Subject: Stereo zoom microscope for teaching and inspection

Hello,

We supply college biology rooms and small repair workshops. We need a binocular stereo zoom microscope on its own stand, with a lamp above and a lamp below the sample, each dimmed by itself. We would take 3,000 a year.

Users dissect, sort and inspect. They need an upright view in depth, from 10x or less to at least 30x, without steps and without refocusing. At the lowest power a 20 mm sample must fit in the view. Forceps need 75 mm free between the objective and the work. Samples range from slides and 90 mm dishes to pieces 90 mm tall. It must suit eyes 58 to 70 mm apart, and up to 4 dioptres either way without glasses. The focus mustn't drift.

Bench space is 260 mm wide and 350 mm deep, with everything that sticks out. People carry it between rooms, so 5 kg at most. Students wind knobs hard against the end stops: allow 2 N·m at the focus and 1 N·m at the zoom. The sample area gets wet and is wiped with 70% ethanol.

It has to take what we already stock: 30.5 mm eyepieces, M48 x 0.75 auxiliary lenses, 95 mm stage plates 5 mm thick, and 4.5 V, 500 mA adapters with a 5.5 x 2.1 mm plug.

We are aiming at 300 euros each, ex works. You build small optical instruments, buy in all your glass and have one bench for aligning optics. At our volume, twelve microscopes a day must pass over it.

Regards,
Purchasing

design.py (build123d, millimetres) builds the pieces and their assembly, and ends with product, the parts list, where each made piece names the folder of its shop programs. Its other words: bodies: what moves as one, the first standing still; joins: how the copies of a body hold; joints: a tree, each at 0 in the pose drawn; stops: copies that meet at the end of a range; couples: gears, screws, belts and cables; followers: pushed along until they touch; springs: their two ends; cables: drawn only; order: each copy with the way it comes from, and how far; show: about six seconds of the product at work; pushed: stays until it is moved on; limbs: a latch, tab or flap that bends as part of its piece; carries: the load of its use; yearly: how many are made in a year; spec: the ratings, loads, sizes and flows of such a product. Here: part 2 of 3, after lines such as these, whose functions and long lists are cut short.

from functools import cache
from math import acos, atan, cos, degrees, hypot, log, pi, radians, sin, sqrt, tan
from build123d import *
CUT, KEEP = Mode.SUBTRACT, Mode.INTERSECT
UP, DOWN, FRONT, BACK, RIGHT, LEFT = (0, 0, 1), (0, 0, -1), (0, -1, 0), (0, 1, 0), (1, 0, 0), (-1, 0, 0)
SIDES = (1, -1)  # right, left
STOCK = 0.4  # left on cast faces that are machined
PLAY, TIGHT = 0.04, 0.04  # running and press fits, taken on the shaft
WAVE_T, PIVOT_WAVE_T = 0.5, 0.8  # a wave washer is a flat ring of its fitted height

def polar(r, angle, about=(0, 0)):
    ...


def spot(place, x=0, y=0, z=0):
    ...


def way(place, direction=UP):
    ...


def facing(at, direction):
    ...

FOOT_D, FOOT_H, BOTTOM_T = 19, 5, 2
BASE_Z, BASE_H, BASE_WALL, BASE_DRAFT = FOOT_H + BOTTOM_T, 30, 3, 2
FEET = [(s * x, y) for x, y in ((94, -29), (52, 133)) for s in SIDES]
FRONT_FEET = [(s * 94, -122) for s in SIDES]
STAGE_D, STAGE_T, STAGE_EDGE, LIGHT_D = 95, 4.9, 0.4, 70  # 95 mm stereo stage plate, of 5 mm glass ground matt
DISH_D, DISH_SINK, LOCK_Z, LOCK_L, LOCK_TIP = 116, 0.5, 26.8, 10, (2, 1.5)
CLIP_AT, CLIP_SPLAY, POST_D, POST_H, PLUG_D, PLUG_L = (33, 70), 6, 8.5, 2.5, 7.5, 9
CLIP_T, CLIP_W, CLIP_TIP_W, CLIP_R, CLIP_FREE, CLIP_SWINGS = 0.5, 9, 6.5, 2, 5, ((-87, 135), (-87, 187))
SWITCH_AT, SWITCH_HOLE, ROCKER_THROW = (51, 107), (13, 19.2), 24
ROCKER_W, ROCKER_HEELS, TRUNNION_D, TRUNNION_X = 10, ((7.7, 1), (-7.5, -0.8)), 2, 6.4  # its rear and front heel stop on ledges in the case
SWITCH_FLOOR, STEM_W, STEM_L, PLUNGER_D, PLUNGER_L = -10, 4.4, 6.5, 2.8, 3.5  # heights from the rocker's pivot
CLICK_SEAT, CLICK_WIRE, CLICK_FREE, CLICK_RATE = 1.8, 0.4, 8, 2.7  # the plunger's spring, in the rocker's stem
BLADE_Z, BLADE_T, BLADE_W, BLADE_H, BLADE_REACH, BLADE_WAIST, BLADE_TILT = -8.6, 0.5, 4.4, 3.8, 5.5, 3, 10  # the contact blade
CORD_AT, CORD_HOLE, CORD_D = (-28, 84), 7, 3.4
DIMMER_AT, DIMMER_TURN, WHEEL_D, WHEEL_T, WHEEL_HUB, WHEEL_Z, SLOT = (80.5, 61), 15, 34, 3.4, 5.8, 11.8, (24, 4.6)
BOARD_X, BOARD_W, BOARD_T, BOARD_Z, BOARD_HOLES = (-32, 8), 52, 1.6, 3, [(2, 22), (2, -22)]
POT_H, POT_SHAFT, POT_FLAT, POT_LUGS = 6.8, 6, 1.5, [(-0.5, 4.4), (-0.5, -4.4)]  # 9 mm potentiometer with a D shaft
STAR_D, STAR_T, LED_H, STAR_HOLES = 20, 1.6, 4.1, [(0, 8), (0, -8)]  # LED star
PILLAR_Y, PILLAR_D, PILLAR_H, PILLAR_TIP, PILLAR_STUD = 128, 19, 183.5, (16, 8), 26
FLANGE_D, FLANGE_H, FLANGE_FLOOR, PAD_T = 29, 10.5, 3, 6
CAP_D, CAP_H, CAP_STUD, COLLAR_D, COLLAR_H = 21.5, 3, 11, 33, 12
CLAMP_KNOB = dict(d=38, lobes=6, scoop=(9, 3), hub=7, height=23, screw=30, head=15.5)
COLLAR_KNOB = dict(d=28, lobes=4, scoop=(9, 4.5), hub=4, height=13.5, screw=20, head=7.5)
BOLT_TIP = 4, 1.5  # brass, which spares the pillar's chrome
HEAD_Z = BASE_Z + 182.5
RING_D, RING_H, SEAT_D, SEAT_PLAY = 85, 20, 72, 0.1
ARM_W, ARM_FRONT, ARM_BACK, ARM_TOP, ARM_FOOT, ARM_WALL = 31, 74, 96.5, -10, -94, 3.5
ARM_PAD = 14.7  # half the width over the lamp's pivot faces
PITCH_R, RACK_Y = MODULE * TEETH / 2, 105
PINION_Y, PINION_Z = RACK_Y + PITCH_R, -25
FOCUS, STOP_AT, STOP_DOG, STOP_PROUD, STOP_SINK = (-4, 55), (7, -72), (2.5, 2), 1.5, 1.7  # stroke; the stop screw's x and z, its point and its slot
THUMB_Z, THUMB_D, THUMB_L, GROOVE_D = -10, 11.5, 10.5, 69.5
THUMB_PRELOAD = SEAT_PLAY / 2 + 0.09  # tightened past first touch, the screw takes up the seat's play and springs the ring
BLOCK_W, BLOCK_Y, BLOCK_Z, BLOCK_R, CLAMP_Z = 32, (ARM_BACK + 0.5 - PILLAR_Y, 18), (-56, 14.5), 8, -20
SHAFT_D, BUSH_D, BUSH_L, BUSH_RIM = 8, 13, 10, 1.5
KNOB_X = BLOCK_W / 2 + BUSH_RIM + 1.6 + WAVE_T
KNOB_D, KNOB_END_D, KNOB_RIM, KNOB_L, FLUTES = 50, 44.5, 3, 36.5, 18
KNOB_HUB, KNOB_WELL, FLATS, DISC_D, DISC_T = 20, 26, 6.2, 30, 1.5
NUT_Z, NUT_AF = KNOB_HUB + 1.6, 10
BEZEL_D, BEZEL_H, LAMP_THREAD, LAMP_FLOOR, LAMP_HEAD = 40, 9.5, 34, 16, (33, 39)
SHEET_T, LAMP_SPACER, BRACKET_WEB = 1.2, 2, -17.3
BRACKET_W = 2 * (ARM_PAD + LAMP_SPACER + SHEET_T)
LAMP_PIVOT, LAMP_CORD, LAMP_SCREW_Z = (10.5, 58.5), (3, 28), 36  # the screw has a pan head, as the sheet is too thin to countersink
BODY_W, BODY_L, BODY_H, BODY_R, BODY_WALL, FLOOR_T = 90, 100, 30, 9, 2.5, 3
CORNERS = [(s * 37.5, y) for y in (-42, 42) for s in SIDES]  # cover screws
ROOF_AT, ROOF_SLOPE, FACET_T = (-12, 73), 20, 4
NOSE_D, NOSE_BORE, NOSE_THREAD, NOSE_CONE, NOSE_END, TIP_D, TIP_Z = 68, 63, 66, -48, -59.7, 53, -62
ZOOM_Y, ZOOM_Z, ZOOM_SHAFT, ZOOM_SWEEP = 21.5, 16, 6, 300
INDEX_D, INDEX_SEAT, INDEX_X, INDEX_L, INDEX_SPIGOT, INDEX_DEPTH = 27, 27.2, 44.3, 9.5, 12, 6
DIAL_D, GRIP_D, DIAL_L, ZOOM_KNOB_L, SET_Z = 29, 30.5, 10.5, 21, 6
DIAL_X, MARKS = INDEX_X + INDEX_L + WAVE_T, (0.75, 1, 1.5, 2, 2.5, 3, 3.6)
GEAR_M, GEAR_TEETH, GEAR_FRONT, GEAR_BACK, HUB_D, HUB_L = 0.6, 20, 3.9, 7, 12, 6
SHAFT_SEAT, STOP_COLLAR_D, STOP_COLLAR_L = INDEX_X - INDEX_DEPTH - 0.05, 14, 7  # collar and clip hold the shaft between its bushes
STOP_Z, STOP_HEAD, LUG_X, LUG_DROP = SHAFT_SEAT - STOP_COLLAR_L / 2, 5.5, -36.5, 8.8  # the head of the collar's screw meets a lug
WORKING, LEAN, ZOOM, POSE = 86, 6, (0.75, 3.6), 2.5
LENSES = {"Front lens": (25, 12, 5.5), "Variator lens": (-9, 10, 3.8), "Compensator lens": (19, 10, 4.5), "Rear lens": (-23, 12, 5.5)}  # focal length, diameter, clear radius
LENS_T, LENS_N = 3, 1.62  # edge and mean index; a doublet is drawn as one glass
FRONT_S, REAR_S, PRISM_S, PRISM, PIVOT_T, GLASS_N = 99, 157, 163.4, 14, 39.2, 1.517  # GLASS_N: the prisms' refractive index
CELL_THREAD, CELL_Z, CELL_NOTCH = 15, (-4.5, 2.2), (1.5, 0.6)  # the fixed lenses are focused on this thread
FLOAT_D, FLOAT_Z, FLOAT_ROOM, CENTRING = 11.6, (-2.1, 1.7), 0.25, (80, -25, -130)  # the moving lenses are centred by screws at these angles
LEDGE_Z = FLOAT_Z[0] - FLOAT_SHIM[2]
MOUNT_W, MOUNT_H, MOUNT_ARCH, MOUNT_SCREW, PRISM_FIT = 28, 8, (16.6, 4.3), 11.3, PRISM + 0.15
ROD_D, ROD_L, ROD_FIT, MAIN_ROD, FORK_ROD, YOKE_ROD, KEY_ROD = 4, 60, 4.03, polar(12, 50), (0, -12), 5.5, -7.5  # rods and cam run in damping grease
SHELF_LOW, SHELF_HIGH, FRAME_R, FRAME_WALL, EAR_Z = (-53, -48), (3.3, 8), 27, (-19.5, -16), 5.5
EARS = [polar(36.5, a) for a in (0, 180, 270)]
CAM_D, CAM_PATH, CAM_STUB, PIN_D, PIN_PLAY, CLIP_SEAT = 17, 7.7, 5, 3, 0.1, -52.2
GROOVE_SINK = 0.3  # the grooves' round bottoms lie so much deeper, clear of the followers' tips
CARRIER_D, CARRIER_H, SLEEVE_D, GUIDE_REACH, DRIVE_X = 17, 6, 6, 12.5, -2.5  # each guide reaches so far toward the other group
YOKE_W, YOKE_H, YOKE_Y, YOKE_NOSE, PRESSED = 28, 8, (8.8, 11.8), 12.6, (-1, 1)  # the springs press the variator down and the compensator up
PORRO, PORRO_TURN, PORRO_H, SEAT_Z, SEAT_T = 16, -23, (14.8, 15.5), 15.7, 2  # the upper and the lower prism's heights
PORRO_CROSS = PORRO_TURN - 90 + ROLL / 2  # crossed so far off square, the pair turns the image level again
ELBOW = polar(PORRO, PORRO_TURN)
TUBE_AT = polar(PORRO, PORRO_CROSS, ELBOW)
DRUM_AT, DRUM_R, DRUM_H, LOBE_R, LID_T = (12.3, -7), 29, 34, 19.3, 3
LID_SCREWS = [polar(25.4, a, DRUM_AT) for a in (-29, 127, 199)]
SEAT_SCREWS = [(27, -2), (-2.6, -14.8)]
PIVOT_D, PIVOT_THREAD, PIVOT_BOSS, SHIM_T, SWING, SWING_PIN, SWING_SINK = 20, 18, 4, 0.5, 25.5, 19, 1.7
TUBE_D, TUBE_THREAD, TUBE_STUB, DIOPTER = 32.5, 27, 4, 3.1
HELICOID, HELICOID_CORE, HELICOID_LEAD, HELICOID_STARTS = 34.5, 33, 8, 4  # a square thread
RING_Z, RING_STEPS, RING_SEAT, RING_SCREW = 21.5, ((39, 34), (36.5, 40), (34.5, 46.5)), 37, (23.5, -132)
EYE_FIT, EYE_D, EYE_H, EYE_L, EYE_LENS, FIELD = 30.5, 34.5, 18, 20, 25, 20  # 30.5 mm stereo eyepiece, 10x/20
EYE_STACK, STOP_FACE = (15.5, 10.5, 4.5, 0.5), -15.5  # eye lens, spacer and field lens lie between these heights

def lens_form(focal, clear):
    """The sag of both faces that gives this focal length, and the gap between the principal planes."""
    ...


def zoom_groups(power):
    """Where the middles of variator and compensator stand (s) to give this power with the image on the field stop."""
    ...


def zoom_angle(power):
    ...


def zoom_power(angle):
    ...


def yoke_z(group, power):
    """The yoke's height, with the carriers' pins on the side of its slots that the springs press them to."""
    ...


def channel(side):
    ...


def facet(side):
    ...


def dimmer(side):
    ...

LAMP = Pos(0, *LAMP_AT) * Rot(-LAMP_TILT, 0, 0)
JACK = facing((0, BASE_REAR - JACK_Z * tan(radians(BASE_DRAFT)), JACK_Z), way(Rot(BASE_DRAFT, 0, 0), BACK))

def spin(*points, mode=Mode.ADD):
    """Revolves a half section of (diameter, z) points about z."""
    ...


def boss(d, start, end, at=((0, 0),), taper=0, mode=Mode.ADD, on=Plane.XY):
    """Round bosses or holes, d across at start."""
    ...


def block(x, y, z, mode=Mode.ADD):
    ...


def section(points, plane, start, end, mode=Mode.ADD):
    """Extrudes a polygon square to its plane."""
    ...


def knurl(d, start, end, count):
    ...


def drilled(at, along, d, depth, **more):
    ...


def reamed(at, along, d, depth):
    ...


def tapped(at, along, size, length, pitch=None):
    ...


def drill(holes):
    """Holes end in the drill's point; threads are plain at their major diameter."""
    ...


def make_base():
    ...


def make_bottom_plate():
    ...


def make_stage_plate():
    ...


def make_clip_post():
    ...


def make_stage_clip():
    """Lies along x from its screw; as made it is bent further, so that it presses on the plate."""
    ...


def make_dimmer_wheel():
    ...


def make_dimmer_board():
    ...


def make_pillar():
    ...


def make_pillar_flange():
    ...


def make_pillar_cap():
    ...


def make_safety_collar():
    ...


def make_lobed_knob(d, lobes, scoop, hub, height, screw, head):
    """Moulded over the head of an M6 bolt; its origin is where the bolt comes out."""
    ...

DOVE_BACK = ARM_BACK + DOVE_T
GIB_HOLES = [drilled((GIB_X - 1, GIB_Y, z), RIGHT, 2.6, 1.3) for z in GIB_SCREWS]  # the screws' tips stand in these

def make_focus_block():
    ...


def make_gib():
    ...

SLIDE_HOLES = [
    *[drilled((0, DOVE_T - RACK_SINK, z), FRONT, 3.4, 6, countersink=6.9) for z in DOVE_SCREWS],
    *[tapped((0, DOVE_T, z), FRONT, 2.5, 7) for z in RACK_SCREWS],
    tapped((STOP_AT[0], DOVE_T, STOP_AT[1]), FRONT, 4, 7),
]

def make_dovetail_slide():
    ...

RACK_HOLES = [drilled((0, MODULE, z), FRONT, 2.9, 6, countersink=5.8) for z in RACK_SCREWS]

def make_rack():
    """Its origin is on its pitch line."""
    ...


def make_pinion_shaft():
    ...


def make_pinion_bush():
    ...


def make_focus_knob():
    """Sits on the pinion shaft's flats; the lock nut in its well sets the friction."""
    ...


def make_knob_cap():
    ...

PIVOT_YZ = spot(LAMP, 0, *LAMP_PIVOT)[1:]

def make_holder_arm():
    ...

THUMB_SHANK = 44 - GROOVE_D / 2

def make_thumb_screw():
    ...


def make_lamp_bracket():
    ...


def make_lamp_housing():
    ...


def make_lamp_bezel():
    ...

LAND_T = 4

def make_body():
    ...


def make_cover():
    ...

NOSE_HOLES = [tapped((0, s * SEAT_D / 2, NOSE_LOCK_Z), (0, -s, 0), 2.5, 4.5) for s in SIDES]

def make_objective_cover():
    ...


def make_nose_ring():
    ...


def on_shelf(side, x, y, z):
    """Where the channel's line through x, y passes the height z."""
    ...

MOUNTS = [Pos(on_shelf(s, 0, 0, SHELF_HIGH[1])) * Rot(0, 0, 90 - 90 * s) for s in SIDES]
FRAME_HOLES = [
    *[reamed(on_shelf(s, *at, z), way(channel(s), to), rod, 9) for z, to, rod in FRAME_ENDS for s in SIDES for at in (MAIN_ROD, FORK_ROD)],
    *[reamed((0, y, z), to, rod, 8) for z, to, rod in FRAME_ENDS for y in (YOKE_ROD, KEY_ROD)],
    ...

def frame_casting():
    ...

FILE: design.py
def make_zoom_frame():
    with BuildPart() as frame:
        add(frame_casting())
        split(bisect_by=Plane.XY.offset(SHELF_HIGH[1]), keep=Keep.BOTTOM)
        boss(12, 0, EAR_Z, EARS, mode=CUT)
        with BuildSketch(Plane.XY.offset(CLIP_SEAT)):  # the clip's seat is open to the edge, where the clip slides in
            SlotCenterPoint((0, FRAME_R), (0, ZOOM_Y), 12)
        extrude(amount=SHELF_LOW[0] - CLIP_SEAT, mode=CUT)
        drill(FRAME_HOLES)
    return frame.part


def make_lens_cell():
    """Holds a fixed lens, which is focused by its thread and then lacquered; its origin is the middle of the lens."""
    (low, high), (wide, deep), d = CELL_Z, CELL_NOTCH, LENSES["Front lens"][1]
    with BuildPart() as cell:
        end = CELL_THREAD - 0.8
        spin((d, high), (end, high), (CELL_THREAD, high - 0.4), (CELL_THREAD, low + 0.4), (end, low), (d - 1, low), (d - 1, -LENS_T / 2), (d, -LENS_T / 2))
        for ends in ((low, low + deep), (high - deep, high)):  # for a key, from below or above
            block((-CELL_THREAD, CELL_THREAD), (-wide / 2, wide / 2), ends, CUT)
    return cell.part


def make_centring_cell():
    """Holds a moving lens, which three screws shift on a shim on the carrier's ledge."""
    (low, high), d = FLOAT_Z, LENSES["Variator lens"][1]
    with BuildPart() as cell:
        spin((d, high), (FLOAT_D, high), (FLOAT_D, low), (d - 0.8, low), (d - 0.8, -LENS_T / 2), (d, -LENS_T / 2))
    return cell.part


PRISM_SEAT = Rot(0, LEAN, 0) * Pos(0, 0, PRISM_S - (SHELF_HIGH[1] - TIP_Z + WORKING) / cos(radians(LEAN)))
MOUNT_SECTION = [(s * x, z) for s in SIDES for x, z in [(MOUNT_ARCH[0] / 2, MOUNT_ARCH[1]), (MOUNT_ARCH[0] / 2, 0), (MOUNT_W / 2, 0), (MOUNT_W / 2, MOUNT_H)][::s]]
MOUNT_HOLES = [drilled(spot(PRISM_SEAT), way(PRISM_SEAT, DOWN), 10, 3), *[drilled((s * MOUNT_SCREW, 0, MOUNT_H), DOWN, 2.9, MOUNT_H + 1) for s in SIDES]]


def make_prism_mount():
    """Bridges the rear cell. Its groove seats and keys the bending prism; it is aimed within the play of its screws."""
    with BuildPart() as mount:
        section(MOUNT_SECTION, Plane.XZ, -PRISM / 2, PRISM / 2)
        with Locations(PRISM_SEAT):
            Box(PRISM_FIT, 2 * PRISM, 5, align=(Align.CENTER, Align.CENTER, Align.MIN), mode=CUT)
        drill(MOUNT_HOLES)
    return mount.part


CARRIER_HOLES = [
    reamed((*MAIN_ROD, CARRIER_H / 2), DOWN, SLEEVE_D, CARRIER_H + 1),
    *[tapped((*polar(CARRIER_D / 2, a), 0), (*polar(-1, a), 0), 2, 3.5) for a in CENTRING],
]


def carrier_casting():
    with BuildPart() as carrier:
        section([(-4, FORK_ROD[1] - 2.5), (4, FORK_ROD[1] - 2.5), (4, 0), (-4, 0)], Plane.XY, -1.45, 1.45)
        for s in SIDES:
            boss(CARRIER_D, 0, s * CARRIER_H / 2, taper=2)
            boss(SLEEVE_D + 2.4, 0, s * CARRIER_H / 2, [MAIN_ROD], 2)
            boss(SLEEVE_D - 0.9, 0, s * CARRIER_H / 2, [MAIN_ROD], -3, CUT)
            boss(FLOAT_D - 1.6, 0, s * CARRIER_H / 2, taper=-3, mode=CUT)
        boss(PIN_D - PIN_PLAY, 2 - YOKE_Y[0], -YOKE_Y[1], [(DRIVE_X, 0)], on=Plane.XZ)
    return carrier.part


def fork(rod):
    """A slot that opens toward the front, round the rod that keeps a guide from turning."""
    with BuildSketch() as slot:
        with Locations((0, rod - 2)):
            SlotCenterToCenter(5, ROD_FIT, rotation=90)
    extrude(slot.sketch, 2, both=True, mode=CUT)


def make_lens_carrier():
    with BuildPart() as carrier:
        add(carrier_casting())
        boss(FLOAT_D + 2 * FLOAT_ROOM, LEDGE_Z, CARRIER_H / 2, mode=CUT)
        fork(FORK_ROD[1])
        drill(CARRIER_HOLES)
    return carrier.part


def make_guide_sleeve():
    with BuildPart() as sleeve:
        d, low = SLEEVE_D - 0.02, -CARRIER_H / 2
        spin((ROD_FIT, low), (d, low), (d, GUIDE_REACH - 0.3), (d - 0.6, GUIDE_REACH), (ROD_FIT, GUIDE_REACH))
    return sleeve.part


SLOT_X = 8  # where the rounded inner end of a yoke's slot begins
YOKE_HOLES = [reamed((0, YOKE_ROD, GUIDE_REACH), DOWN, ROD_FIT, GUIDE_REACH + YOKE_H / 2 + 1), reamed((0, YOKE_NOSE, 0), FRONT, PIN_D, 3.7)]


def yoke_casting():
    with BuildPart() as yoke:
        tail = [(1.5, YOKE_ROD), (1.5, KEY_ROD + 5), (3.6, KEY_ROD + 1.5), (3.6, KEY_ROD - 2.5)]
        section(tail + handed(tail[::-1], -1), Plane.XY, -1.45, 1.45)
        with BuildSketch() as plan:
            wing = [(2.8, YOKE_ROD + 1), (2.8, YOKE_Y[0]), (YOKE_W / 2, YOKE_Y[0]), (YOKE_W / 2, YOKE_Y[1]), (2.8, YOKE_Y[1]), (2.8, YOKE_NOSE)]
            Polygon(*wing, *handed(wing[::-1], -1), align=None)
        extrude(plan.sketch, YOKE_H / 2, both=True, taper=1.5)
        for end in (GUIDE_REACH, -YOKE_H / 2):
            boss(6.8, 0, end, [(0, YOKE_ROD)], 1)
            boss(ROD_D - 1, 0, end, [(0, YOKE_ROD)], -1.5, CUT)
    return yoke.part


def make_yoke():
    with BuildPart() as yoke:
        add(yoke_casting())
        with BuildSketch(Plane.XZ.offset(-YOKE_Y[0])):
            with Locations(*[(s * (SLOT_X + 5), 0) for s in SIDES]):
                SlotCenterToCenter(10, PIN_D)
        extrude(amount=YOKE_Y[0] - YOKE_Y[1], mode=CUT)
        fork(KEY_ROD)
        drill(YOKE_HOLES)
    return yoke.part


FOLLOWER_D, FOLLOWER_L = PIN_D - 0.02, 4.9


def make_follower_pin():
    """Its origin is the middle of its ball end."""
    with BuildPart() as pin:
        r = FOLLOWER_D / 2
        spin((0, 0), (2 * r, 0), (2 * r, 0.4 - FOLLOWER_L), (2 * r - 0.4, -FOLLOWER_L), (0, -FOLLOWER_L))
        Sphere(r, arc_size1=0, align=(Align.CENTER, Align.CENTER, Align.MIN))
    return pin.part


CAM_TOP = ZOOM_Z - GEAR_BACK
CAM_FLAT, CAM_END, CLIP_GROOVE = 1.8, CAM_TOP + 2.8, (CLIP_SEAT - 0.8, CLIP_SEAT - 0.05)  # for a DIN 6799 clip


def cam_blank():
    with BuildPart() as cam:
        d, stub, shelf, foot = CAM_D - PLAY, CAM_STUB - PLAY, SHELF_HIGH[1], SHELF_LOW[1] + 1
        spin((0, CAM_END), (stub, CAM_END), (stub, CAM_TOP), (CAM_D + 2, CAM_TOP), (CAM_D + 2, shelf), (d, shelf), (d, foot + 0.5), (d - 1, foot), (stub, foot),
             (stub, CLIP_GROOVE[1]), (4, CLIP_GROOVE[1]), (4, CLIP_GROOVE[0]), (stub, CLIP_GROOVE[0]), (stub, CLIP_SEAT - 2.2), (0, CLIP_SEAT - 2.2))
    return cam.part


@cache
def make_zoom_cam():
    """Each groove's loaded wall follows its follower while the power runs from end to end, and a little further."""
    path = lambda group, a: Vector(*polar(CAM_PATH, -90 - a), yoke_z(group, zoom_power(a)))
    angles = [zoom_angle(ZOOM[0]) - 12 + k * (ZOOM_SWEEP + 24) / 27 for k in range(28)]
    with BuildPart() as cam:
        add(cam_blank())
        block((CAM_FLAT, 5), (-5, 5), (CAM_TOP, CAM_END), CUT)
        for group in (0, 1):
            for a in angles:
                with BuildSketch(Plane(path(group, a), (*polar(1, -90 - a), 0), path(group, a + 0.01) - path(group, a - 0.01))):
                    with Locations((1 - GROOVE_SINK, -PRESSED[group] * PIN_PLAY / 2)):
                        SlotCenterToCenter(2, FOLLOWER_D + PIN_PLAY)
            loft(mode=CUT)
    return cam.part


def mitre_teeth():
    """A mitre gear's teeth, which run toward the origin from z = -GEAR_BACK."""
    r, cone = GEAR_M * GEAR_TEETH / 2, GEAR_M * GEAR_TEETH / sqrt(2)
    def flank(height, side):  # height over the pitch cone, in modules
        pressure = acos(min(cone * cos(radians(20)) / (cone + height * GEAR_M), 1))
        half = (pi * GEAR_M - 0.2) / 4 / cone + tan(radians(20)) - radians(20) - tan(pressure) + pressure
        return polar(r * tan(pi / 4 + atan(height * GEAR_M / cone)), side * (degrees(half) * sqrt(2) + 0.3 * (height < -1)))
    with BuildSketch() as tooth:
        with BuildLine():
            for s in SIDES:
                ThreePointArc(flank(-1.25, s), flank(0, s), flank(1, s))
            Line(flank(1, 1), flank(1, -1))
            Polyline(flank(-1.25, 1), (0, 0), flank(-1.25, -1))
        make_face()
    with BuildSketch() as wheel:
        Circle(hypot(*flank(-1.25, 1)) + 0.01)
        with PolarLocations(0, GEAR_TEETH):
            add(tooth.sketch)
    with BuildPart() as teeth:
        loft([Pos(0, 0, -z) * scale(wheel.sketch, z / r, about=(0, 0, 0), mode=Mode.PRIVATE) for z in (GEAR_BACK, GEAR_FRONT)], ruled=True)
        boss(2 * r + GEAR_M * sqrt(2), -GEAR_BACK, 0, mode=KEEP)
    return teeth.part


def make_cam_gear():
    with BuildPart() as gear:
        add(mitre_teeth())
        with BuildSketch():
            Circle(CAM_STUB / 2)
            split(bisect_by=Plane.YZ.offset(CAM_FLAT), keep=Keep.BOTTOM)
        extrude(amount=-GEAR_BACK, mode=CUT)
    return gear.part


GEAR_HOLES = [reamed((0, 0, -GEAR_BACK - HUB_L), UP, ZOOM_SHAFT, 11), tapped((HUB_D / 2, 0, -GEAR_BACK - HUB_L / 2), LEFT, 3, 4.5)]


def shaft_gear_casting():
    with BuildPart() as gear:
        with Locations(Rot(0, 0, 180 / GEAR_TEETH)):
            add(mitre_teeth())
        boss(HUB_D, -GEAR_BACK, -GEAR_BACK - HUB_L, taper=1.5)
        boss(ZOOM_SHAFT - 1, 0, -GEAR_BACK - HUB_L, taper=-1, mode=CUT)
    return gear.part


def make_shaft_gear():
    with BuildPart() as gear:
        add(shaft_gear_casting())
        drill(GEAR_HOLES)
    return gear.part


SHAFT_END, SHAFT_FLAT, SHAFT_GROOVE = DIAL_X + 13, 2.5, (-SHAFT_SEAT, 0.75 - SHAFT_SEAT)  # for a DIN 6799 clip
STOP_TURN = Rot(0, 0, 270 + zoom_angle(ZOOM[1]) - ZOOM_SWEEP / 2)
STOP_COLLAR_HOLES = [tapped((0, STOP_COLLAR_D / 2, 0), FRONT, 3, 5.5)]


def make_cross_shaft():
    with BuildPart() as shaft:
        boss(ZOOM_SHAFT - PLAY, -SHAFT_END, SHAFT_END)
        chamfer(shaft.edges().filter_by(GeomType.CIRCLE), 0.5)
        spin(*[(d, SHAFT_GROOVE[end]) for d, end in ((5, 0), (7, 0), (7, 1), (5, 1))], mode=CUT)
        with Locations(*[Pos(0, 0, s * (DIAL_X + SET_Z)) for s in SIDES], STOP_TURN * Pos(0, 0, STOP_Z)):
            with Locations((0, SHAFT_FLAT + 1)):
                Box(8, 2, 6, mode=CUT)
    return shaft.part


def make_stop_collar():
    with BuildPart() as collar:
        boss(STOP_COLLAR_D, -STOP_COLLAR_L / 2, STOP_COLLAR_L / 2)
        boss(ZOOM_SHAFT, -STOP_COLLAR_L / 2, STOP_COLLAR_L / 2, mode=CUT)
        drill(STOP_COLLAR_HOLES)
    return collar.part


TICK = 0.3


def make_index_bush():
    with BuildPart() as bush:
        d = INDEX_SPIGOT + TIGHT
        spin((ZOOM_SHAFT, INDEX_L), (INDEX_D - 0.6, INDEX_L), (INDEX_D, INDEX_L - 0.3), (INDEX_D, 0), (d, 0), (d, 0.7 - INDEX_DEPTH), (d - 0.5, -INDEX_DEPTH), (ZOOM_SHAFT, -INDEX_DEPTH))
        section([(0, TICK - INDEX_D / 2), (-1, TICK - 1 - INDEX_D / 2), (1, TICK - 1 - INDEX_D / 2)], Plane.XY, 0, INDEX_L, CUT)
    return bush.part


ZOOM_KNOB_HOLES = [reamed((0, 0, 0), UP, ZOOM_SHAFT, 15), tapped((0, DIAL_D / 2, SET_Z), FRONT, 3, 13)]


def dial_ticks(side):
    return [polar(DIAL_D / 2 + 0.5 - TICK, -90 - side * zoom_angle(power)) for power in MARKS]


def make_zoom_knob(side):
    with BuildPart() as knob:
        spin((0, 0), (DIAL_D, 0), (DIAL_D, DIAL_L - 0.5), (GRIP_D, DIAL_L + 0.3), (GRIP_D, ZOOM_KNOB_L - 1.2), (GRIP_D - 2.4, ZOOM_KNOB_L), (0, ZOOM_KNOB_L))
        knurl(GRIP_D, DIAL_L - 0.5, ZOOM_KNOB_L, 90)
        boss(1, 0, 3, dial_ticks(side), mode=CUT)
        drill(ZOOM_KNOB_HOLES)
    return knob.part


# Prism housings and eyepieces
def handed(points, side):
    return [(side * x, y) for x, y in points]


def egg(grow, reach=1):
    """The housing's outline: the drum, with a lobe toward the tube that comes out by its reach."""
    lobe = Vector(TUBE_AT) - Vector(DRUM_AT)
    big, small = DRUM_R + grow, DRUM_R + grow - (DRUM_R - LOBE_R) * reach
    heading, spread = degrees(atan(lobe.Y / lobe.X)) + 180, degrees(acos((DRUM_R - LOBE_R) / lobe.length))
    centre = polar(lobe.length * reach, heading, DRUM_AT)
    with BuildSketch() as outline:
        with BuildLine():
            drum = ThreePointArc(*[polar(big, heading + a, DRUM_AT) for a in (spread, 180, -spread)])
            nose = ThreePointArc(*[polar(small, heading + a, centre) for a in (-spread, 0, spread)])
            Line(drum @ 1, nose @ 0)
            Line(nose @ 1, drum @ 0)
        make_face()
    return outline.sketch


@cache
def housing_form(inset=0, floor=-STOCK):
    with BuildPart() as form:
        loft([Pos(0, 0, floor) * egg(-0.6 - inset, 0.1), Pos(0, 0, DRUM_H + STOCK) * egg(-inset)], ruled=True)
    return form.part


def housing_holes(side):
    return [
        *[tapped((x, y, DRUM_H), DOWN, 2.5, 6.5) for x, y in handed(LID_SCREWS, side)],
        *[tapped((x, y, SEAT_Z), DOWN, 2.5, 5.5) for x, y in handed(SEAT_SCREWS, side)],
        tapped((0, 0, PIVOT_BOSS), DOWN, PIVOT_THREAD, 5.5, 0.5),
    ]


def swing_groove():
    """The stop pin's groove is blind, and lets no dust in"""
    with BuildPart() as groove:
        with BuildSketch(Plane.XY.offset(-STOCK)):
            SlotArc(Edge.make_circle(SWING_PIN, start_angle=-89.6, end_angle=SWING - 90.4), 3.3)
        extrude(amount=SWING_SINK + STOCK)
    return groove.part


@cache
def housing_casting(side):
    with BuildPart() as room:
        add(housing_form(BODY_WALL, FLOOR_T))
        for at in LID_SCREWS:
            with BuildSketch(Plane.XY.offset(DRUM_H + STOCK)):
                SlotCenterPoint(Vector(at) + (Vector(at) - Vector(DRUM_AT)) * 0.1, at, 5.4)
            extrude(amount=-DRUM_H, taper=-1, mode=CUT)
        boss(5.6, SEAT_Z, 0, SEAT_SCREWS, -1.5, CUT)
        boss(PIVOT_THREAD + 4, PIVOT_BOSS, 0, taper=-3, mode=CUT)
        ridge = Pos((Vector(ELBOW) + Vector(TUBE_AT)) / 2) * Rot(0, 0, PORRO_CROSS)  # a trough for the lower prism's ridge
        floor = SEAT_Z + SEAT_T - PORRO_H[1] - 0.3
        for up in (0, 2.5):
            with BuildSketch(Plane(ridge * Pos(0, 0, floor + up))):
                Rectangle(1.2 + 2 * up, PORRO + 0.3 + up / 10)
        loft(ruled=True)
    with BuildPart() as housing:
        add(housing_form())
        add(room.part, mode=CUT)
        boss(PIVOT_THREAD - 1.6, -STOCK, PIVOT_BOSS, taper=-2, mode=CUT)
        add(swing_groove(), mode=CUT)
        if side < 0:
            mirror(about=Plane.YZ, mode=Mode.REPLACE)
    return housing.part


def make_prism_housing(side):
    with BuildPart() as housing:
        add(housing_casting(side))
        block((-50, 50), (-50, 50), (0, DRUM_H), KEEP)
        drill(housing_holes(side))
    return housing.part


def lid_holes(side):
    return [*[drilled((x, y, LID_T), DOWN, 2.7, 4) for x, y in handed(LID_SCREWS, side)], tapped((side * TUBE_AT[0], TUBE_AT[1], LID_T), DOWN, TUBE_THREAD, TUBE_STUB + 1.5, 0.75)]


@cache
def lid_casting(side):
    with BuildPart() as lid:
        extrude(egg(0), LID_T, dir=UP, taper=1)
        fillet(lid.edges().group_by(Axis.Z)[-1], 0.8)
        boss(TUBE_THREAD + 4, 0, LID_T - TUBE_STUB, [TUBE_AT], 3)
        boss(TUBE_THREAD - 1.6, LID_T - TUBE_STUB, LID_T, [TUBE_AT], 2, CUT)
        if side < 0:
            mirror(about=Plane.YZ, mode=Mode.REPLACE)
    return lid.part


def make_lid(side):
    with BuildPart() as lid:
        add(lid_casting(side))
        drill(lid_holes(side))
    return lid.part


def prism_seat_outline():
    with BuildSketch() as plate:
        with BuildLine():
            FilletPolyline((-8.6, 8.8), (24, 8.8), (32, 1.5), (32, -6), (-4, -21), (-8, -17), radius=3, close=True)
        make_face()
        Circle(6.5, mode=CUT)
        with Locations((Vector(ELBOW) + Vector(TUBE_AT)) / 2):  # the lower prism hangs through it, cemented to the upper
            SlotCenterToCenter(PORRO, PORRO + 0.6, rotation=PORRO_CROSS, mode=CUT)
        with Locations(*SEAT_SCREWS):
            Circle(1.45, mode=CUT)
    return plate.sketch


def make_prism_seat():
    with BuildPart() as seat:
        extrude(prism_seat_outline(), SEAT_T / 2, both=True)
    return seat.part


PIVOT_NECK = -SHIM_T - FACET_T - PIVOT_WAVE_T
PIVOT_HOLES = [drilled((s * 11.5, 0, PIVOT_NECK - 2), UP, 1.5, 1.2) for s in SIDES]  # for a pin spanner


def make_pivot():
    with BuildPart() as pivot:
        d, top = PIVOT_D - PLAY, PIVOT_BOSS - 0.2
        spin((15, top), (PIVOT_THREAD - 0.8, top), (PIVOT_THREAD, top - 0.4), (PIVOT_THREAD, 1), (PIVOT_THREAD - 0.8, 1), (PIVOT_THREAD - 0.8, 0), (d, 0), (d, PIVOT_NECK), (27, PIVOT_NECK), (27, PIVOT_NECK - 2), (15, PIVOT_NECK - 2))
        drill(PIVOT_HOLES)
    return pivot.part


BAND, RING_BAND = (RING_SCREW[0] + 1 + DIOPTER, RING_SEAT - DIOPTER), (RING_Z + 4, RING_SEAT - 2.3)
# Diameter at the root, width, and the height at which a groove passes over the stop screw, which thus meets the end of a ridge
TUBE_GROOVE, RING_GROOVE = (HELICOID_CORE - 0.1, 1.05, RING_SCREW[0]), (HELICOID + 0.1, 1, RING_SCREW[0] + 1)


def helicoid(root, width, height, ends):
    """Cuts the grooves of the diopter's helicoid, outside or inside."""
    low, length, span = ends[0] - 0.1, ends[1] - ends[0] + 0.2, 360 * width / HELICOID_LEAD
    mouth = root + (3 if root < HELICOID else -3)
    with BuildSketch(Plane.XY.offset(low), mode=Mode.PRIVATE) as grooves:
        with PolarLocations(0, HELICOID_STARTS, RING_SCREW[1] + 360 * (low - height) / HELICOID_LEAD):
            Polygon((0, 0), polar(root, -span / 2), polar(root, span / 2), align=None)
        Circle(max(root, mouth) / 2, mode=KEEP)
        Circle(min(root, mouth) / 2, mode=CUT)
    for face in grooves.sketch.faces():
        add(Solid.extrude_linear_with_rotation(face, (0, 0, low), (0, 0, length), 360 * length / HELICOID_LEAD), mode=CUT)


def eye_tube_blank():
    with BuildPart() as tube:
        spin((23, -TUBE_STUB), (TUBE_THREAD - 1, -TUBE_STUB), (TUBE_THREAD, 0.5 - TUBE_STUB), (TUBE_THREAD, -1.2), (TUBE_THREAD - 1, -1.2), (TUBE_THREAD - 1, 0), (TUBE_D, 0), (TUBE_D, BAND[0]), (HELICOID, BAND[0]), (HELICOID, BAND[1] - 0.6),
             (HELICOID - 1.2, BAND[1]), (EYE_FIT + 0.02, BAND[1]), (EYE_FIT + 0.02, 21), (23, 3))
    return tube.part


def make_eye_tube():
    """Its bore guides the eyepiece's barrel while the ring runs on the greased helicoid."""
    with BuildPart() as tube:
        add(eye_tube_blank())
        helicoid(*TUBE_GROOVE, BAND)
    return tube.part


RING_HOLES = [
    tapped((*polar(RING_STEPS[0][0] / 2, RING_SCREW[1]), RING_SCREW[0]), (*polar(-1, RING_SCREW[1]), 0), 2, 3.5),
    tapped((0, -RING_STEPS[2][0] / 2, 43), BACK, 2, 3),
]


def diopter_ring_blank():
    (grip, z1), (step, z2), (sleeve, top) = RING_STEPS
    with BuildPart() as ring:
        free = HELICOID + 0.2
        spin((free, RING_Z), (grip - 2, RING_Z), (grip, RING_Z + 1), (grip, z1 - 1), (grip - 2, z1), (step, z1), (step, z2 - 0.6), (step - 1.2, z2), (sleeve, z2), (sleeve, top - 0.2), (sleeve - 0.4, top),
             (EYE_FIT, top), (EYE_FIT, RING_SEAT), (free, RING_SEAT), (free, RING_BAND[1]), (HELICOID_CORE, RING_BAND[1]), (HELICOID_CORE, RING_BAND[0]), (free, RING_BAND[0]))
    return ring.part


def make_diopter_ring():
    grip, end = RING_STEPS[0]
    with BuildPart() as ring:
        add(diopter_ring_blank())
        helicoid(*RING_GROOVE, RING_BAND)
        knurl(grip, RING_Z, end, 100)
        drill(RING_HOLES)
    return ring.part


STOP_THREAD = 27


def make_eyepiece_barrel():
    with BuildPart() as barrel:
        d, top = EYE_FIT - PLAY, EYE_STACK[0]
        spin((STOP_THREAD, -EYE_L), (d - 0.8, -EYE_L), (d, 0.4 - EYE_L), (d, 0), (EYE_D - 0.4, 0), (EYE_D, 0.2), (EYE_D, EYE_H - 0.6), (EYE_D - 1.2, EYE_H), (30, EYE_H), (29.4, EYE_H - 0.3), (19, EYE_H - 0.3), (17.5, EYE_H - 1.2),
             (17.5, top), (EYE_LENS, top), (EYE_LENS, -8), (STOP_THREAD + 0.2, -8), (STOP_THREAD + 0.2, -9.5), (STOP_THREAD, -9.5))
    return barrel.part


def make_lens_spacer():
    with BuildPart() as spacer:
        boss(EYE_LENS - 0.1, EYE_STACK[2], EYE_STACK[1])
        boss(EYE_LENS - 2, EYE_STACK[2], EYE_STACK[1], mode=CUT)
    return spacer.part


STOP_HOLES = [drilled((s * 11.8, 0, STOP_FACE), UP, 1, 1.5) for s in SIDES]  # for a pin spanner


def make_field_stop():
    """Screws the lenses home; its lip is the edge of the field."""
    with BuildPart() as stop:
        top, d = EYE_STACK[3], EYE_LENS - 0.1
        spin((FIELD, STOP_FACE), (STOP_THREAD - 0.8, STOP_FACE), (STOP_THREAD, STOP_FACE + 0.4), (STOP_THREAD, -10.9), (STOP_THREAD - 0.8, -10.5), (d, -10.5), (d, top), (EYE_LENS - 2, top), (EYE_LENS - 2, STOP_FACE + 5), (FIELD, STOP_FACE + 1))
        drill(STOP_HOLES)
    return stop.part


# Bought parts
HEADS = {"pan": {2: (4, 1.6), 2.5: (5, 2.1), 3: (5.6, 2.4), 4: (8, 3.1)}, "cap": {2.5: (4.5, 2.5), 3: (STOP_HEAD, 3), 5: (8.5, 5)}, "cheese": {4: (7, 2.6)}}


@cache
def make_screw(kind, d, length, tip=(0, 0)):
    """A dog point or soft tip (diameter, length) lies within the length."""
    with BuildPart() as screw:
        end = tip[1] - length
        spin((0, 0), (d, 0), (d, end + 0.12 * d), (0.76 * d, end), (0, end))
        if tip[0]:
            boss(tip[0], end, -length)
        across, top = HEADS.get(kind, {}).get(d, (0, 0))
        if across:
            boss(across, 0, top)
            fillet(screw.edges().sort_by(Axis.Z)[-1], top * (0.55 if kind == "pan" else 0.1))
        if kind == "sunk":
            spin((0, 0), (2.24 * d, 0), (d, -0.62 * d), (0, -0.62 * d))
        with BuildSketch(Plane.XY.offset(top)):
            if kind == "pan":
                with PolarLocations(0, 2, angular_range=180):
                    Rectangle(d, d / 4)
            elif kind == "cheese":
                Rectangle(across, 1.2)
            else:
                RegularPolygon({"hex": 5, "cap": 0.4 * d}.get(kind, d / 4), 6, major_radius=False)
        extrude(amount=4) if kind == "hex" else extrude(amount=-0.4 * d, mode=CUT)
    return screw.part


def make_ring(bore, d, height):
    with BuildPart() as ring:
        boss(d, 0, height)
        if bore:
            boss(bore, 0, height, mode=CUT)
    return ring.part


def make_nut(d, across, height, insert=0):
    with BuildPart() as nut:
        with BuildSketch():
            RegularPolygon(across / 2, 6, major_radius=False)
        extrude(amount=height)
        if insert:
            boss(across - 0.6, height, height + insert)
        boss(d, 0, height + insert, mode=CUT)
    return nut.part


def make_dowel(d, length):
    with BuildPart() as dowel:
        boss(d, 0, length)
        chamfer(dowel.edges().filter_by(GeomType.CIRCLE), d / 10)
    return dowel.part


def make_e_clip(groove, d):
    with BuildPart() as clip:
        add(make_ring(groove, d, 0.7))
        block((0, d), (0.3 - groove / 2, groove / 2 - 0.3), (0, 1), CUT)
    return clip.part


def make_lens(d, edge, sag, clear=11.4):
    with BuildPart() as lens:
        r = d / 2 - 0.02
        with BuildSketch(Plane.XZ):
            with BuildLine():
                for s in SIDES:
                    TangentArc((0, s * (edge / 2 + sag)), (clear, s * edge / 2), tangent=(1, 0))
                Polyline((clear, edge / 2), (r, edge / 2), (r, -edge / 2), (clear, -edge / 2))
                Line((0, edge / 2 + sag), (0, -edge / 2 - sag))
            make_face()
        revolve(axis=Axis.Z)
    return lens.part


def make_zoom_lens(name):
    focal, d, clear = LENSES[name]
    return make_lens(d, LENS_T, lens_form(focal, clear)[0], clear)


def make_eye_lens():
    with BuildPart() as lens:
        add(make_lens(EYE_LENS, EYE_STACK[0] - EYE_STACK[1], 2))
        split(bisect_by=Plane.XY.offset((EYE_STACK[0] - EYE_STACK[1]) / 2), keep=Keep.BOTTOM)
    return lens.part


def make_bending_prism():
    """Half-penta prism: its origin is in its entry face."""
    with BuildPart() as prism:
        high = 1.207 * PRISM
        section([(-PRISM / 2, 0), (PRISM / 2, 0), (PRISM, high), (high - PRISM / 2, high)], Plane.YZ, -PRISM / 2, PRISM / 2)
    return prism.part


def make_porro_prism(height):
    with BuildPart() as prism:
        with BuildSketch():
            SlotCenterToCenter(PORRO, PORRO - 0.2)
        extrude(amount=height)
        section([(-PORRO, 0), (PORRO, 0), (0, PORRO)], Plane.XZ, -PORRO, PORRO, KEEP)
    return prism.part


def make_foot():
    with BuildPart() as foot:
        spin((3.2, 0), (FOOT_D, 0), (FOOT_D - 1, 1 - FOOT_H), (FOOT_D - 3, -FOOT_H), (7, -FOOT_H), (7, -2), (3.2, -2))
    return foot.part


def make_cord_bush(wall):
    with BuildPart() as bush:
        spin((CORD_D, 3.5), (9, 3.5), (11, 2.5), (11, 0), (CORD_HOLE, 0), (CORD_HOLE, -wall), (CORD_HOLE + 1.2, -wall), (CORD_HOLE - 0.5, -wall - 1.5), (CORD_D, -wall - 1.5))
    return bush.part

STEM, BLADE = Rot(ROCKER_THROW / 2, 0, 0), Pos(0, 0, BLADE_Z) * Rot(-BLADE_TILT, 0, 0)
PLUNGER_TOP = BLADE_Z * cos(radians(BLADE_TILT)) + BLADE_T + PLUNGER_D / 2  # the middle of its nose, when it stands square to the blade
PLUNGER_Z = PLUNGER_TOP / cos(radians(ROCKER_THROW / 2 + BLADE_TILT))
CLICK_L = CLICK_SEAT - PLUNGER_Z - PLUNGER_L


def make_switch_body():
    """The case is drawn in one with its terminals, which end in the blade's fulcrum and the front contact"""
    _, tip, rest = spot(BLADE, 0, BLADE_REACH, BLADE_H - BLADE_T)
    wall = ROCKER_W / 2 + 0.1
    with BuildPart() as body:
        block((-7.5, 7.5), (-10.5, 10.5), (0, 2))
        block((-6.4, 6.4), (-9.5, 9.5), (-11, 0))
        for s in SIDES:
            section([(s * 9.5, -BASE_WALL), (s * 10.1, -BASE_WALL), (s * 9.5, -8)], Plane.YZ, -2.5, 2.5)
            block((-2.4, 2.4), (s * 3.1, s * 3.9), (-17, -11))
        for s, ledge in zip(SIDES, (spot(Rot(-ROCKER_THROW, 0, 0), 0, *ROCKER_HEELS[0])[2], ROCKER_HEELS[1][1])):
            for end, floor in ((8.2, ledge), (tip + 0.8, rest), (tip - 1, SWITCH_FLOOR)):
                block((-wall, wall), (0, s * end), (floor, 2), CUT)
        boss(TRUNNION_D + 0.1, -TRUNNION_X, TRUNNION_X, mode=CUT, on=Plane.YZ)
        section([(-1, SWITCH_FLOOR), (1, SWITCH_FLOOR), (0, BLADE_Z)], Plane.YZ, -wall, wall)
        for s in SIDES:  # the fulcrum's ears stand in the blade's notches
            block((s * (BLADE_WAIST / 2 + 0.1), s * wall), (-0.4, 0.4), (SWITCH_FLOOR, BLADE_Z + 2 * BLADE_T))
    return body.part


def make_switch_rocker():
    with BuildPart() as rocker:
        with BuildSketch(Plane.YZ):
            with BuildLine():
                ThreePointArc((-7.5, 2.2), (0, 3), (5.5, 5.6))
                Polyline((5.5, 5.6), ROCKER_HEELS[0], (0, ROCKER_HEELS[1][1]), ROCKER_HEELS[1], (-7.5, 2.2))
            make_face()
        extrude(amount=ROCKER_W / 2, both=True)
        boss(TRUNNION_D, -TRUNNION_X, TRUNNION_X, on=Plane.YZ)
        with Locations(STEM):
            Box(STEM_W, STEM_W, STEM_L, align=(Align.CENTER, Align.CENTER, Align.MAX))
        boss(PLUNGER_D + 0.1, -STEM_L, CLICK_SEAT, mode=CUT, on=Plane(STEM))
    return rocker.part


def make_switch_plunger():
    """Its origin is the middle of its round nose."""
    with BuildPart() as plunger:
        boss(PLUNGER_D, 0, PLUNGER_L)
        Sphere(PLUNGER_D / 2, arc_size2=0, align=(Align.CENTER, Align.CENTER, Align.MAX))
    return plunger.part


def make_switch_blade():
    """A cradle round the stem; it tips about its origin until an arm lies on the front contact or the rear rest."""
    inner = spot(BLADE.inverse() * STEM, 0, STEM_W / 2, -STEM_L)[1] + PLAY
    outer, arm = inner + BLADE_T, BLADE_H - BLADE_T
    half = [(outer, 0), (outer, arm), (BLADE_REACH, arm), (BLADE_REACH, BLADE_H), (inner, BLADE_H), (inner, BLADE_T)]
    with BuildPart() as blade:
        section(half + handed(half[::-1], -1), Plane.YZ, -BLADE_W / 2, BLADE_W / 2)
        for s in SIDES:
            block((s * BLADE_WAIST / 2, s * BLADE_W), (-0.55, 0.55), (0, BLADE_T), CUT)
    return blade.part


def make_jack():
    with BuildPart() as jack:
        spin((5.6, 2), (10, 2), (10, 0), (8, 0), (8, -8), (6.5, -8), (6.5, -13), (0, -13), (0, 0), (2, 0), (2, -7), (5.6, -7))
    return jack.part


def make_pot_body():
    with BuildPart() as pot:
        block((-6, 5.5), (-4.9, 4.9), (0, POT_H))
        boss(POT_SHAFT, 2, POT_H, mode=CUT)
    return pot.part


def make_pot_shaft():
    with BuildPart() as shaft:
        boss(POT_SHAFT - 0.02, 2, POT_H + 7.4)
        block((POT_FLAT, 4), (-4, 4), (WHEEL_Z - BOARD_Z - BOARD_T, 20), CUT)
    return shaft.part


def make_led():
    with BuildPart() as led:
        boss(STAR_D, 0, STAR_T)
        boss(2.4, 0, STAR_T, STAR_HOLES, mode=CUT)
        boss(4, 0, STAR_T, [(9.2, 0)], mode=CUT)
        boss(8, STAR_T, LED_H)
        with Locations((0, 0, LED_H)):
            Sphere(2.7, arc_size1=0, align=(Align.CENTER, Align.CENTER, Align.MIN))
    return led.part


COLLIMATOR_BACK = 11.5


def make_collimator():
    with BuildPart() as lens:
        spin((0, 2), (24, 2), (24, 3.5), (20, 3.5), (9, COLLIMATOR_BACK), (6, COLLIMATOR_BACK), (6, 8), (0, 8))
    return lens.part


# Places
BASE, HEAD = Pos(0, 0, BASE_Z), Pos(0, 0, HEAD_Z)
DECK = BASE * Pos(0, 0, BASE_H)
PILLAR, BLOCK = DECK * Pos(0, PILLAR_Y), HEAD * Pos(0, PILLAR_Y, PINION_Z)
COLLAR = BLOCK * Pos(0, 0, BLOCK_Z[0] - COLLAR_H)
TO_BACK, TO_FRONT, FLIP = Rot(-90, 0, 0), Rot(90, 0, 0), Rot(0, 180, 0)
CLAMP_BOLT = BLOCK * Pos(0, (PILLAR_D - PLAY) / 2 + CLAMP_KNOB["screw"], CLAMP_Z) * TO_BACK
COLLAR_BOLT = COLLAR * Pos(0, (PILLAR_D - PLAY) / 2 + COLLAR_KNOB["screw"], COLLAR_H / 2) * TO_BACK
AXLES = [HEAD * Pos(0, PINION_Y, PINION_Z) * Rot(0, s * 90, 0) for s in SIDES]
CROSS = [HEAD * Pos(0, ZOOM_Y, ZOOM_Z) * Rot(0, s * 90, 0) for s in SIDES]
LIGHT = HEAD * LAMP
HINGES = [HEAD * Pos(0, *PIVOT_YZ) * Rot(0, s * 90, 0) for s in SIDES]
THUMB = HEAD * Pos(THUMB_PRELOAD - GROOVE_D / 2 - THUMB_SHANK, 0, THUMB_Z) * Rot(0, -90, 0)
CLIPS = [DECK * Pos(s * CLIP_AT[0], CLIP_AT[1]) * Rot(0, 0, s * CLIP_SPLAY - 90) for s in SIDES]
BOARDS = [BASE * dimmer(s) * Pos(0, 0, BOARD_Z) for s in SIDES]
SWITCH, LOCK = DECK * Pos(SWITCH_AT), BASE * Pos(0, -STAGE_D / 2 - LOCK_L, LOCK_Z) * TO_FRONT
PLUNGER = SWITCH * STEM * Pos(0, 0, PLUNGER_Z)
LEDS = BASE, LIGHT * Pos(0, 0, LAMP_FLOOR) * FLIP
BUSHES = DECK * Pos(CORD_AT), LIGHT * Pos(-BRACKET_W / 2, *LAMP_CORD) * Rot(0, -90, 0)
CHANNELS = [HEAD * channel(s) for s in SIDES]
GROUPS = zoom_groups(POSE)
CARRIERS = [HEAD * channel(s) * Pos(0, 0, at) * Rot(0, 90 - 90 * s, 0) for at in GROUPS for s in SIDES]
SLEEVES = [c * Pos(s * MAIN_ROD[0], MAIN_ROD[1], at) * Rot(0, 180 * g, 0) for g, at in enumerate(GROUPS) for c, s in zip(CHANNELS, SIDES)]
YOKES = [HEAD * Pos(0, 0, yoke_z(g, POSE)) * Rot(0, 180 * g, 0) for g in (0, 1)]
RODS = [HEAD * Pos(on_shelf(s, *at, SHELF_HIGH[1] - 0.3)) * Rot(0, s * LEAN, 0) * FLIP for at in (MAIN_ROD, FORK_ROD) for s in SIDES] + [HEAD * Pos(0, y, SHELF_HIGH[1] - 0.3) * FLIP for y in (YOKE_ROD, KEY_ROD)]
SPRING_L = GROUPS[1] - GROUPS[0] - CARRIER_H
SPRINGS = [sleeve * Pos(0, 0, CARRIER_H / 2) for sleeve in SLEEVES[:2]]
CELLS = [c * Pos(0, 0, s) for s in (FRONT_S, REAR_S) for c in CHANNELS]
GIB, STOP_COLLAR = HEAD * Pos(0, ARM_BACK, PINION_Z), CROSS[1] * STOP_TURN * Pos(0, 0, STOP_Z)
CAM = HEAD * Pos(0, ZOOM_Y)
DRUMS = [HEAD * facet(s) * Pos(0, 0, SHIM_T) for s in SIDES]
TUBES = [d * Pos(s * TUBE_AT[0], TUBE_AT[1], DRUM_H + LID_T) for d, s in zip(DRUMS, SIDES)]
EYES = [t * Pos(0, 0, RING_STEPS[2][1]) for t in TUBES]


def porro(drum, side, start, end):
    (x0, y0), (x1, y1) = handed([start, end], side)
    return drum * Pos((x0 + x1) / 2, (y0 + y1) / 2, SEAT_Z + SEAT_T) * Rot(0, 0, degrees(atan((y1 - y0) / (x1 - x0))))


def in_hole(place, hole, proud=0):
    return place * facing(hole["at"], -Vector(hole["along"])) * Pos(0, 0, proud)


if __name__ == "__main__":
    def copies(piece, places, *moves):
        for place in places:
            for move in moves or [Pos()]:
                yield place * move * piece

    z = lambda height: Pos(0, 0, height)
    both = list(zip(DRUMS, SIDES))
    assembly = Compound(children=[
        BASE * make_base(),  # Base-1
        z(FOOT_H) * make_bottom_plate(),  # Bottom plate-1
        *copies(make_foot(), [Pos(x, y, FOOT_H) for x, y in FEET]),  # Foot
        *copies(make_ring(0, FOOT_D, FOOT_H), [Pos(x, y, 0) for x, y in FRONT_FEET]),  # Front foot
        *copies(make_screw("pan", 3, 10), [Pos(x, y, FOOT_H - 2) * FLIP for x, y in FEET]),  # Foot screw
        DECK * z(-STAGE_T) * make_stage_plate(),  # Stage plate-1
        LOCK * make_screw("cheese", 4, LOCK_L, LOCK_TIP),  # Plate screw-1
        *copies(make_clip_post(), CLIPS),  # Clip post
        *copies(make_stage_clip(), CLIPS, z(POST_H)),  # Stage clip
        *copies(make_screw("cap", 5, 6), CLIPS, z(POST_H + CLIP_T)),  # Clip screw
        SWITCH * make_switch_body(),  # Switch body-1
        SWITCH * make_switch_rocker(),  # Switch rocker-1
        PLUNGER * make_switch_plunger(),  # Switch plunger-1
        PLUNGER * z(PLUNGER_L) * make_ring(PLUNGER_D - 2 * CLICK_WIRE, PLUNGER_D, CLICK_L),  # Switch spring-1
        SWITCH * BLADE * make_switch_blade(),  # Switch blade-1
        BASE * JACK * make_jack(),  # Power socket-1
        BASE * JACK * z(-BASE_WALL - 0.05) * FLIP * Rot(0, 0, 90) * make_nut(8, 13, 4),  # Socket nut-1
        BOARDS[0] * make_dimmer_board(),  # Lower lamp board-1
        BOARDS[1] * make_dimmer_board(),  # Upper lamp board-1
        *copies(make_pot_body(), BOARDS, z(BOARD_T)),  # Potentiometer
        *copies(make_pot_shaft(), BOARDS, z(BOARD_T)),  # Potentiometer shaft
        *copies(make_dimmer_wheel(), BOARDS, z(WHEEL_Z - BOARD_Z)),  # Dimmer wheel
        *copies(make_screw("pan", 3, 8), BOARDS, *[Pos(at) * FLIP for at in BOARD_HOLES]),  # Board screw
        LEDS[0] * make_led(),  # Lower LED-1
        LEDS[1] * make_led(),  # Upper LED-1
        *copies(make_screw("pan", 2, 4), LEDS, *[Pos(x, y, STAR_T) for x, y in STAR_HOLES]),  # LED screw
        BUSHES[0] * make_cord_bush(BASE_WALL),  # Base cord bush-1
        BUSHES[1] * make_cord_bush(SHEET_T),  # Lamp cord bush-1
        PILLAR * make_pillar(),  # Pillar-1
        PILLAR * make_pillar_flange(),  # Pillar flange-1
        PILLAR * z(-PAD_T - 2.5) * make_ring(13, 24, 2.5),  # Pillar washer-1
        PILLAR * z(-PAD_T - 2.5) * FLIP * make_nut(12, 18, 10.8),  # Pillar nut-1
        PILLAR * z(PILLAR_H) * make_pillar_cap(),  # Pillar cap-1
        COLLAR * make_safety_collar(),  # Safety collar-1
        COLLAR_BOLT * make_screw("hex", 6, COLLAR_KNOB["screw"], BOLT_TIP),  # Collar bolt-1
        COLLAR_BOLT * z(-COLLAR_KNOB["head"]) * make_lobed_knob(**COLLAR_KNOB),  # Collar knob-1
        BLOCK * make_focus_block(),  # Focus block-1
        GIB * make_gib(),  # Gib-1
        *copies(make_screw("set", 2.5, 5), [in_hole(GIB, h, 5 - h["depth"] - 0.21) for h in GIB_HOLES]),  # Gib screw
        CLAMP_BOLT * make_screw("hex", 6, CLAMP_KNOB["screw"], BOLT_TIP),  # Clamp bolt-1
        CLAMP_BOLT * z(-CLAMP_KNOB["head"]) * make_lobed_knob(**CLAMP_KNOB),  # Clamp knob-1
        AXLES[0] * make_pinion_shaft(),  # Pinion shaft-1
        *copies(make_pinion_bush(), AXLES, z(BLOCK_W / 2)),  # Pinion bush
        *copies(make_ring(8.4, 16, 1.6), AXLES, z(BLOCK_W / 2 + BUSH_RIM)),  # Friction washer
        *copies(make_ring(8.4, 16, WAVE_T), AXLES, z(KNOB_X - WAVE_T)),  # Focus wave washer
        *copies(make_focus_knob(), AXLES, z(KNOB_X)),  # Focus knob
        *copies(make_ring(6.4, 12, 1.6), AXLES, z(KNOB_X + KNOB_HUB)),  # Knob washer
        *copies(make_nut(6, NUT_AF, 5.2, 1.8), AXLES, z(KNOB_X + NUT_Z)),  # Friction nut
        *copies(make_knob_cap(), AXLES, z(KNOB_X + KNOB_L - DISC_T)),  # Knob cap
        HEAD * make_holder_arm(),  # Holder arm-1
        HEAD * Pos(0, ARM_BACK) * make_dovetail_slide(),  # Dovetail slide-1
        *copies(make_screw("sunk", 3, 10), [in_hole(HEAD * Pos(0, ARM_BACK), h, -0.09) for h in SLIDE_HOLES[:2]]),  # Slide screw
        HEAD * Pos(0, RACK_Y) * make_rack(),  # Rack-1
        *copies(make_screw("sunk", 2.5, 8), [in_hole(HEAD * Pos(0, RACK_Y), h, -0.1) for h in RACK_HOLES]),  # Rack screw
        HEAD * Pos(STOP_AT[0], DOVE_BACK + STOP_PROUD - 8, STOP_AT[1]) * TO_FRONT * make_screw("set", 4, 8, STOP_DOG),  # Focus stop screw-1
        THUMB * make_thumb_screw(),  # Thumb screw-1
        LIGHT * make_lamp_bracket(),  # Lamp bracket-1
        *copies(make_ring(4.3, 9, LAMP_SPACER), HINGES, z(ARM_PAD)),  # Lamp spacer
        *copies(make_ring(4.3, 9, WAVE_T), HINGES, z(BRACKET_W / 2)),  # Lamp wave washer
        *copies(make_screw("pan", 4, 8), HINGES, z(BRACKET_W / 2 + WAVE_T)),  # Lamp pivot screw
        LIGHT * make_lamp_housing(),  # Lamp housing-1
        LIGHT * Pos(0, BRACKET_WEB, LAMP_SCREW_Z) * TO_FRONT * make_screw("pan", 2.5, 6),  # Lamp screw-1
        *copies(make_collimator(), [LIGHT, BASE * z(LED_H + COLLIMATOR_BACK) * FLIP]),  # Lamp lens
        LIGHT * make_lamp_bezel(),  # Lamp bezel-1
        HEAD * make_body(),  # Body-1
        HEAD * make_cover(),  # Cover-1
        *copies(make_screw("pan", 3, 10), [HEAD * Pos(x, y, BODY_H - LAND_T) * FLIP for x, y in CORNERS]),  # Cover screw
        HEAD * make_objective_cover(),  # Objective cover-1
        *copies(make_screw("set", 2.5, 2.5), [in_hole(HEAD, h, 2.5 - (SEAT_D - NOSE_THREAD) / 2) for h in NOSE_HOLES]),  # Nose lock screw
        HEAD * z(TIP_Z) * make_nose_ring(),  # Nose ring-1
        HEAD * make_zoom_frame(),  # Zoom frame-1
        *copies(make_screw("pan", 2.5, 6), [HEAD * Pos(x, y, SHELF_HIGH[1]) for x, y in EARS]),  # Frame screw
        *copies(make_dowel(ROD_D, ROD_L), RODS),  # Guide rod
        *copies(make_lens_cell(), CELLS),  # Lens cell
        *copies(make_zoom_lens("Front lens"), CELLS[:2]),  # Front lens
        *copies(make_zoom_lens("Rear lens"), CELLS[2:]),  # Rear lens
        *copies(make_prism_mount(), [HEAD], *MOUNTS),  # Prism mount
